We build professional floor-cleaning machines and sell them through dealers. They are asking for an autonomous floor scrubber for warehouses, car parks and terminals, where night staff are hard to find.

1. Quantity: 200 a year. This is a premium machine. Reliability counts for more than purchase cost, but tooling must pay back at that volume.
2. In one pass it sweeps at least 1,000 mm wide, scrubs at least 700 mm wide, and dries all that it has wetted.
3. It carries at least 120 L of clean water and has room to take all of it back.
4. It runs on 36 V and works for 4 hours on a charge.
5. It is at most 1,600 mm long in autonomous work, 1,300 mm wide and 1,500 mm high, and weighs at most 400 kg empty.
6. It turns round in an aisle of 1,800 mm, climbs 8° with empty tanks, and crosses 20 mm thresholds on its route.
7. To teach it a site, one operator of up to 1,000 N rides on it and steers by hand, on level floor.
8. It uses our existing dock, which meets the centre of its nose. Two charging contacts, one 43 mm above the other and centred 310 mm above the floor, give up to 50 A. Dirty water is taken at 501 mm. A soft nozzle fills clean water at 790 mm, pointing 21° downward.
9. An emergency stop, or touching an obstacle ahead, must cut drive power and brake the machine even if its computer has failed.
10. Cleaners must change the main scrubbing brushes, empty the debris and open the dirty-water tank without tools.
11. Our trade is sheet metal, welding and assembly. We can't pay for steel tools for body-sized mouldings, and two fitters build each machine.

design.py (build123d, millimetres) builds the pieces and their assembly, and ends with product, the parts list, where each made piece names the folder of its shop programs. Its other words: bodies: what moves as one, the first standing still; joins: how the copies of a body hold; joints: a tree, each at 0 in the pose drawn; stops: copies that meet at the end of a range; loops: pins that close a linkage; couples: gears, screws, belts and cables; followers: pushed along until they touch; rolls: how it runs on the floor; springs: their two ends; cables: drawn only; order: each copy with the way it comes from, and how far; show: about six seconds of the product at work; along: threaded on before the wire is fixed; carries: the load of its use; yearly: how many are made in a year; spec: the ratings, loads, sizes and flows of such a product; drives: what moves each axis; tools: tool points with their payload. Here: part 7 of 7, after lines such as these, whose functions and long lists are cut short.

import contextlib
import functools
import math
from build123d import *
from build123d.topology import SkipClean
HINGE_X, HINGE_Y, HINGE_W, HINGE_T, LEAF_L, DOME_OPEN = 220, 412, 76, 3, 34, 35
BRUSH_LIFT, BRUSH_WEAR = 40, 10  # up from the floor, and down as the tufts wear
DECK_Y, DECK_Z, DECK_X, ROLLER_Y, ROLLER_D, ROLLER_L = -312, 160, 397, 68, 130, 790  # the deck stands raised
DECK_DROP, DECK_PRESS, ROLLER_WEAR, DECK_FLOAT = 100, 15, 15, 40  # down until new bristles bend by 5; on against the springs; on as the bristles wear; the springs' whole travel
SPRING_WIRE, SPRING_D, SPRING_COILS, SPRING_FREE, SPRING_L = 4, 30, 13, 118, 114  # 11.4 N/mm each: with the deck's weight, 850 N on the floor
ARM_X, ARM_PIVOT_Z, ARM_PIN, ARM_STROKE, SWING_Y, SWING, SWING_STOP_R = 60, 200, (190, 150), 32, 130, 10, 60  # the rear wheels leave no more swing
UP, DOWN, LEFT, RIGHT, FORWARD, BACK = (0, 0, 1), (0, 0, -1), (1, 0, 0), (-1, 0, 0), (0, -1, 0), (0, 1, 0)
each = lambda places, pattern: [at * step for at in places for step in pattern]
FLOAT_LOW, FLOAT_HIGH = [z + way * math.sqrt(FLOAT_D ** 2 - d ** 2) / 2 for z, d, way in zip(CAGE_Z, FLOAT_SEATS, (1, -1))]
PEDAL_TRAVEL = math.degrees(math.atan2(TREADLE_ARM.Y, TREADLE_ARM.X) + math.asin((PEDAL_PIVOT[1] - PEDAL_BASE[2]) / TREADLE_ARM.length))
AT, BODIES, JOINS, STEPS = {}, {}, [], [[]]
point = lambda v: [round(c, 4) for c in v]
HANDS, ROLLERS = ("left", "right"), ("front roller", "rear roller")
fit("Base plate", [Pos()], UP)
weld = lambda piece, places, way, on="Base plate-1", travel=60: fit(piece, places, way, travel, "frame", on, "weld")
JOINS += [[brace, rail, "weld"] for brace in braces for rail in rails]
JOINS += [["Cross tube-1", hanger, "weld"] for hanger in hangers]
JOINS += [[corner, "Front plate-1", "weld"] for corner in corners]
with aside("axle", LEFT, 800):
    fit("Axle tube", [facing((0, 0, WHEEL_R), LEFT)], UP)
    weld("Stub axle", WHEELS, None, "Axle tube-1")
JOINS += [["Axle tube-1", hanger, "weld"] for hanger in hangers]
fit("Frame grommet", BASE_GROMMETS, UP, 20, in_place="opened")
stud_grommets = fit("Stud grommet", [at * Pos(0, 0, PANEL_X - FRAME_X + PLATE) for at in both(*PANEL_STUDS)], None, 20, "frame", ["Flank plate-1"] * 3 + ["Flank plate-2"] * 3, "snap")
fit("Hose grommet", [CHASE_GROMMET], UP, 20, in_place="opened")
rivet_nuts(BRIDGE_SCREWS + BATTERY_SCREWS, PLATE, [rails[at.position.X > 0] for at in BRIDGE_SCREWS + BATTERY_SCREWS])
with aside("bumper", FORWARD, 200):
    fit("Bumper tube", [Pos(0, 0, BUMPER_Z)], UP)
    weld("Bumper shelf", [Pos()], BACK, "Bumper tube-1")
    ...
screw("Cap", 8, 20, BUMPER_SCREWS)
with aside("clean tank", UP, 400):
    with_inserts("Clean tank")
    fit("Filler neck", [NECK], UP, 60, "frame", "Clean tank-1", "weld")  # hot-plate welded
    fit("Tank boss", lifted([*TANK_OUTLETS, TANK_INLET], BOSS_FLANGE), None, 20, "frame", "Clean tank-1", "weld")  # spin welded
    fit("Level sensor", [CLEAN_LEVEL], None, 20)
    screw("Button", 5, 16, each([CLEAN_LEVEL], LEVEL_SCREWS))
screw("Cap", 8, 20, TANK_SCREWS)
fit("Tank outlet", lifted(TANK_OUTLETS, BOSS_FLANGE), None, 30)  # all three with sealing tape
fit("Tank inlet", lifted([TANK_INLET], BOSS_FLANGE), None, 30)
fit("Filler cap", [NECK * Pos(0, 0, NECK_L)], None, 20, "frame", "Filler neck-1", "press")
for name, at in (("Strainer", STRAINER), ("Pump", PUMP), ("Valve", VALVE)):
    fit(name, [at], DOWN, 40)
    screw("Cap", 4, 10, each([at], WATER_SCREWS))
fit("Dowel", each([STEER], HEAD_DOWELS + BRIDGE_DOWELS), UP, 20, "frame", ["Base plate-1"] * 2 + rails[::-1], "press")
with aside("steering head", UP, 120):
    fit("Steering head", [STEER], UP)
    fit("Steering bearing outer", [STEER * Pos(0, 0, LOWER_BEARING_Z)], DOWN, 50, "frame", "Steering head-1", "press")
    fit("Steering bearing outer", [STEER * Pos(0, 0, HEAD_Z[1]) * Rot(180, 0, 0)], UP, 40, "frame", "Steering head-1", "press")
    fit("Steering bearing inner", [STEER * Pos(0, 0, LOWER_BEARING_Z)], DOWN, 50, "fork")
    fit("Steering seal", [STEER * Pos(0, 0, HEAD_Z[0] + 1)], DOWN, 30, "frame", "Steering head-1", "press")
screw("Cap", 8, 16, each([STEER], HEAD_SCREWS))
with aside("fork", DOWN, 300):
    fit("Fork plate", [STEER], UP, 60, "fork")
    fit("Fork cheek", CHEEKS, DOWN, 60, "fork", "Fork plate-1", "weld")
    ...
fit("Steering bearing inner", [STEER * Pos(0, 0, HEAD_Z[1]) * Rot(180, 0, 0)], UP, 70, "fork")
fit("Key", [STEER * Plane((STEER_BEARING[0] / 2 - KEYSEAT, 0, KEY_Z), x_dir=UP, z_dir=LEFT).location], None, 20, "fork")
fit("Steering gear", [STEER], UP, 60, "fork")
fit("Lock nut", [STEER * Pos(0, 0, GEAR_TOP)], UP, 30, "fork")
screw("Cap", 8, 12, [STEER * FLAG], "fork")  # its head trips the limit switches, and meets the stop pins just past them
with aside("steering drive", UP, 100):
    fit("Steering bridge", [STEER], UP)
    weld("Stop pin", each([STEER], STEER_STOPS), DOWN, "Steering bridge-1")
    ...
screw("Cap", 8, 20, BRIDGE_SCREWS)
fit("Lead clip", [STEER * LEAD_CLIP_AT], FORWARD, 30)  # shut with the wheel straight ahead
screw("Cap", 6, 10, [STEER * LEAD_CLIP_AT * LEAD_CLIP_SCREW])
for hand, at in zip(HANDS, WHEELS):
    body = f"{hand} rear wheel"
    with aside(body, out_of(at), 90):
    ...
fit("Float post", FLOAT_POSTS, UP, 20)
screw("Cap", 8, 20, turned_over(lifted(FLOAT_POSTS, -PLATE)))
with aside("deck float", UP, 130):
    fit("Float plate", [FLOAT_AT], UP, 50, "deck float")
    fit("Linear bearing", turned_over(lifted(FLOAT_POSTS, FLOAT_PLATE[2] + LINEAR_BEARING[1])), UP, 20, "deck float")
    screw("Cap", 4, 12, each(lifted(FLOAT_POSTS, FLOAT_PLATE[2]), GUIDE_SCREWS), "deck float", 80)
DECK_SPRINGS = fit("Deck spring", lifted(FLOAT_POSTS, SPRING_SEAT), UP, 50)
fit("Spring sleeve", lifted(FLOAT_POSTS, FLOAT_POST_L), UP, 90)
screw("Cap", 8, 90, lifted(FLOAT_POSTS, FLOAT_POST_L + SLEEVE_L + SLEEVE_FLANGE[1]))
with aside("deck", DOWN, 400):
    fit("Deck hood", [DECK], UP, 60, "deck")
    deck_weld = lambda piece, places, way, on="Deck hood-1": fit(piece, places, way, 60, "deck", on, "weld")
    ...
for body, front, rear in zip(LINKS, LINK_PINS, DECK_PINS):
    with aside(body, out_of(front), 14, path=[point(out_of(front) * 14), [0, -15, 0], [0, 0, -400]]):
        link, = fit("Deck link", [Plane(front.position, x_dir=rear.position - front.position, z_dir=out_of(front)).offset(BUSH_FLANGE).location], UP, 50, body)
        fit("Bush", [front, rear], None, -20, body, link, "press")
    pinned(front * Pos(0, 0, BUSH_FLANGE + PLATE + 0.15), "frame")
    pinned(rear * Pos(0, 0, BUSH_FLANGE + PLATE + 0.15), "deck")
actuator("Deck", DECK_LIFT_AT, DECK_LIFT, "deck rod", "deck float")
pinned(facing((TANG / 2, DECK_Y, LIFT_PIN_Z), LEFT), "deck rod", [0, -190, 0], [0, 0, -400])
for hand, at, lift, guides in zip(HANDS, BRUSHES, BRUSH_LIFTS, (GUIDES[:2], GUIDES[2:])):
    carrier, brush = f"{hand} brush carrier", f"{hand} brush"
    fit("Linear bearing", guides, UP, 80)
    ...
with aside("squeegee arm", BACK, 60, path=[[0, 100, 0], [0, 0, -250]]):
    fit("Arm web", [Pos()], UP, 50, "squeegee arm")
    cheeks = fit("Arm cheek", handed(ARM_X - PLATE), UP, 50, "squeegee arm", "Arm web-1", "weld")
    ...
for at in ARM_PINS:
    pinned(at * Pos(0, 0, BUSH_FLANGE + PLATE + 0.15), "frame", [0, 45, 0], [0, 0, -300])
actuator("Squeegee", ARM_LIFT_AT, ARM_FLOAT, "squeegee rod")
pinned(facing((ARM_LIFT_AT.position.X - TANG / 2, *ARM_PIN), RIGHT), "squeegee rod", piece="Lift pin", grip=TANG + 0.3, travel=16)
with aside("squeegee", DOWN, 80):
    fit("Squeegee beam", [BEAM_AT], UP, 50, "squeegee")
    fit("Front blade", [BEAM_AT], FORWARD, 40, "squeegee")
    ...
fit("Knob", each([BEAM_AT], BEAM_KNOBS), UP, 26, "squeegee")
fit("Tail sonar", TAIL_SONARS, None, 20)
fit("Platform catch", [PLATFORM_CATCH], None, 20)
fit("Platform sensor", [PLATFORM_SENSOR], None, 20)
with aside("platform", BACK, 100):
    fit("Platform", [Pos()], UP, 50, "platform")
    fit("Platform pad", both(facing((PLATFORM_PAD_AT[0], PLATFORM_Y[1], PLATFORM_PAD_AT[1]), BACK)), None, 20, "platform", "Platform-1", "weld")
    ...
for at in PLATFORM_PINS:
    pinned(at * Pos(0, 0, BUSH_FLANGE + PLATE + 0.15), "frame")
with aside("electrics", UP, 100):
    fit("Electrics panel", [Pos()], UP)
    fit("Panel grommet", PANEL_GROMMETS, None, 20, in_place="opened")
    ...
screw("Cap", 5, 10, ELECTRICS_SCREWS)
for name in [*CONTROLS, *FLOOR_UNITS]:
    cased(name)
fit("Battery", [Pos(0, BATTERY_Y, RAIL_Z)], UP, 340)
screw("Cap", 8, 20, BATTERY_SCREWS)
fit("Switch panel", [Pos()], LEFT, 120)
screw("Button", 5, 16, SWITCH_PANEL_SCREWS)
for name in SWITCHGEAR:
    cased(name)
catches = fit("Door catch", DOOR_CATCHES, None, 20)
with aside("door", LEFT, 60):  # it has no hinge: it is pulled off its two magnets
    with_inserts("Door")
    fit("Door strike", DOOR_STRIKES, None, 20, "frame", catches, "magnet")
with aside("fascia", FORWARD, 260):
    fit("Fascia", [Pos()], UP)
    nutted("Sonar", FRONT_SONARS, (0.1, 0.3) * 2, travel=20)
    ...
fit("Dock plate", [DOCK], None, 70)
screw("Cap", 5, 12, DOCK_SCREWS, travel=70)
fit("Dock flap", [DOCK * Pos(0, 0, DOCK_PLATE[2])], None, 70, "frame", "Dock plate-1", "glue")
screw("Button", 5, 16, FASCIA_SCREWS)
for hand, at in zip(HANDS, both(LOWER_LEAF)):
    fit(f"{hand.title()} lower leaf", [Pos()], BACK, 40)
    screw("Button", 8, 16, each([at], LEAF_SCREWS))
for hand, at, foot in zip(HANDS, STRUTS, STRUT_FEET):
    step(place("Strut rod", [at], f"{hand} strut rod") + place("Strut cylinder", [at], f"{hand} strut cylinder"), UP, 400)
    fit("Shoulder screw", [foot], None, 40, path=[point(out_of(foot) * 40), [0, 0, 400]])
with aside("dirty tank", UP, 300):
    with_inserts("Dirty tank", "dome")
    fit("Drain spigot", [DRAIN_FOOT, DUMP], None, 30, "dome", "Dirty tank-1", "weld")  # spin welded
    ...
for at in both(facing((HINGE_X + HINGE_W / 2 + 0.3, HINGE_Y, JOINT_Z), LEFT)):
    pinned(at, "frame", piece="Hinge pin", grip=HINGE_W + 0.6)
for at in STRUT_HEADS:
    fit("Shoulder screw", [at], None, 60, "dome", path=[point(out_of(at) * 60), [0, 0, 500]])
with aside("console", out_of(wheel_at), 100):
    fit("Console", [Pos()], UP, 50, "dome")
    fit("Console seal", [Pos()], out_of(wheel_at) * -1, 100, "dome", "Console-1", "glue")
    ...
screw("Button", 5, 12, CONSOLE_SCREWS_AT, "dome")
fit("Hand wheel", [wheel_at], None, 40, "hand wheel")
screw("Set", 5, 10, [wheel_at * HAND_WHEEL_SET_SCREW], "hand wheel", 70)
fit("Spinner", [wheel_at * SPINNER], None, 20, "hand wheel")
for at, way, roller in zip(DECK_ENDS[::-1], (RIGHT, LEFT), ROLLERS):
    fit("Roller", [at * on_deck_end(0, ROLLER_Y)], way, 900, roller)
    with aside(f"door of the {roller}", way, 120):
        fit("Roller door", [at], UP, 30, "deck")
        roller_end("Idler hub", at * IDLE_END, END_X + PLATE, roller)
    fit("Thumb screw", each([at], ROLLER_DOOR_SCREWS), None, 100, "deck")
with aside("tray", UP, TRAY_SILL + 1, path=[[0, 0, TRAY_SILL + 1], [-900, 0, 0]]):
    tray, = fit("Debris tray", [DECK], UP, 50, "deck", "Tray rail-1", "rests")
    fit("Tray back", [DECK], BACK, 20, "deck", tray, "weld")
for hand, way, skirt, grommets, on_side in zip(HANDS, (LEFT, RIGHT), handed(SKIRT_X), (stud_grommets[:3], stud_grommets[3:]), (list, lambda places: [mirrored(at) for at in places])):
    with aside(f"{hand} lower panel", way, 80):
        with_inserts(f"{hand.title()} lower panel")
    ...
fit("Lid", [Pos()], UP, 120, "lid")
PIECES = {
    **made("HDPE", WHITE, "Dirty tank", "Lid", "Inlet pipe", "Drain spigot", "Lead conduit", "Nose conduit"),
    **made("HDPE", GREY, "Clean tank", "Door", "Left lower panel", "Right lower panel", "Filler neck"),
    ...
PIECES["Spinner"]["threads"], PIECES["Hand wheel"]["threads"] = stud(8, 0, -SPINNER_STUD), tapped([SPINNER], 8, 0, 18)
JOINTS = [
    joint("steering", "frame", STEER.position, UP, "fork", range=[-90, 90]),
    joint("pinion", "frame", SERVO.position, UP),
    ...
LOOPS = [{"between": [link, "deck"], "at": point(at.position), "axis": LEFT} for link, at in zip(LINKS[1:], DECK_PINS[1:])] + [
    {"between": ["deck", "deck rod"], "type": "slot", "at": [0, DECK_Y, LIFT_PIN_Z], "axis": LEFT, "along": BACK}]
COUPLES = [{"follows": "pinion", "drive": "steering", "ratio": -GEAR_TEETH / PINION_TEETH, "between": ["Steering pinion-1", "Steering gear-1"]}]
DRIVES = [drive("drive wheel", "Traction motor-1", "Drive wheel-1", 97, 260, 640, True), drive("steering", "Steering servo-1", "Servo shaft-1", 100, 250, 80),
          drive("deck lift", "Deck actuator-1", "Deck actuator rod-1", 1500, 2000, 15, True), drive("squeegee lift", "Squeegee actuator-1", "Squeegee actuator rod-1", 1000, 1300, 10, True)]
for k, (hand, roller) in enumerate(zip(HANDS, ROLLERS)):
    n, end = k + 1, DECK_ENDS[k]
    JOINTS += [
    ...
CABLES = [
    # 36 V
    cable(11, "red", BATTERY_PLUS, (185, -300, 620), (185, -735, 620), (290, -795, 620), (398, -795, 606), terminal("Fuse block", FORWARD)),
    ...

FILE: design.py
product = {
    "name": "Autonomous scrubber-sweeper",
    "yearly": 200,
    "pieces": PIECES,
    "bodies": BODIES,
    "joins": JOINS,
    "joints": JOINTS,
    "loops": LOOPS,
    "couples": COUPLES,
    "followers": [{"joint": "squeegee arm", "between": ["Arm cheek-2", "Lift pin-1"], "toward": -1}],
    "springs": [{"copy": spring, "from": ["deck float", point(at.position)], "to": ["frame", point((at * Pos(0, 0, SPRING_L)).position)]} for spring, at in zip(DECK_SPRINGS, AT["Deck spring"])],
    "drives": DRIVES,
    "stops": [{"joint": "platform", "at": 90, "between": ["Platform-1", "Stop block-1"]}, {"joint": "dirty tank", "at": DOME_OPEN, "between": ["Strut rod-1", "Strut cylinder-1"]},
              {"joint": "deck float", "at": 0, "between": ["Float plate-1", "Base plate-1"]}, {"joint": "deck float", "at": DECK_FLOAT, "between": ["Linear bearing-1", "Spring sleeve-1"]},
              *[{"joint": "pedal", "at": at, "between": ["Pedal treadle-1", "Pedal-1"]} for at in (0, PEDAL_TRAVEL)],
              *[{"joint": "float", "at": at, "between": ["Float ball-1", "Float valve-1"]} for at in (0, FLOAT_HIGH - FLOAT_LOW)],
              *[{"joint": "squeegee swing", "at": way * SWING, "between": ["Swing plate-1", SWING_STOP_PIN]} for way in (-1, 1)]],
    "rolls": {"along": FORWARD, "wheels": [["drive wheel", "Drive wheel-1"], *[[f"{hand} rear wheel", f"Rear wheel-{k + 1}"] for k, hand in enumerate(HANDS)]], "driven_by": "drive wheel"},
    "tools": [{"on": "Clean tank-1", "at": [0, -200, 480], "payload_kg": 140}],  # a full clean tank
    "carries": [{"on": ["Platform-1"], "newtons": 1000}],  # the rider
    "cables": CABLES,
    "order": STEPS[0],
    "show": [{"move": {"squeegee lift": ARM_STROKE, "left brush lift": BRUSH_LIFT, "right brush lift": BRUSH_LIFT}, "seconds": 0.8},
             {"move": {"deck lift": ROLLER_D / 2 - DECK_Z, "deck float": 0, "squeegee lift": 0, "left brush lift": 0, "right brush lift": 0}, "seconds": 1},
             {"move": {"deck lift": ROLLER_D / 2 - DECK_Z - DECK_PRESS, "deck float": DECK_PRESS}, "seconds": 0.3},
             {"light": True, "seconds": 0.2},
             {"move": {"drive wheel": 540, "left brush": -720, "right brush": 720, "front roller": 1800, "rear roller": -1800}, "seconds": 2.5, "steady": True},
             {"move": {"steering": 60, "hand wheel": 270, "squeegee swing": -8, "left brush": -1080, "right brush": 1080}, "seconds": 1},
             {"move": {"steering": -40, "hand wheel": -180, "squeegee swing": 6, "deck lift": 0, "deck float": 0}, "seconds": 1.2}],
    "spec": {"grams": 400000, "volts": 36, "run_hours": 4}}
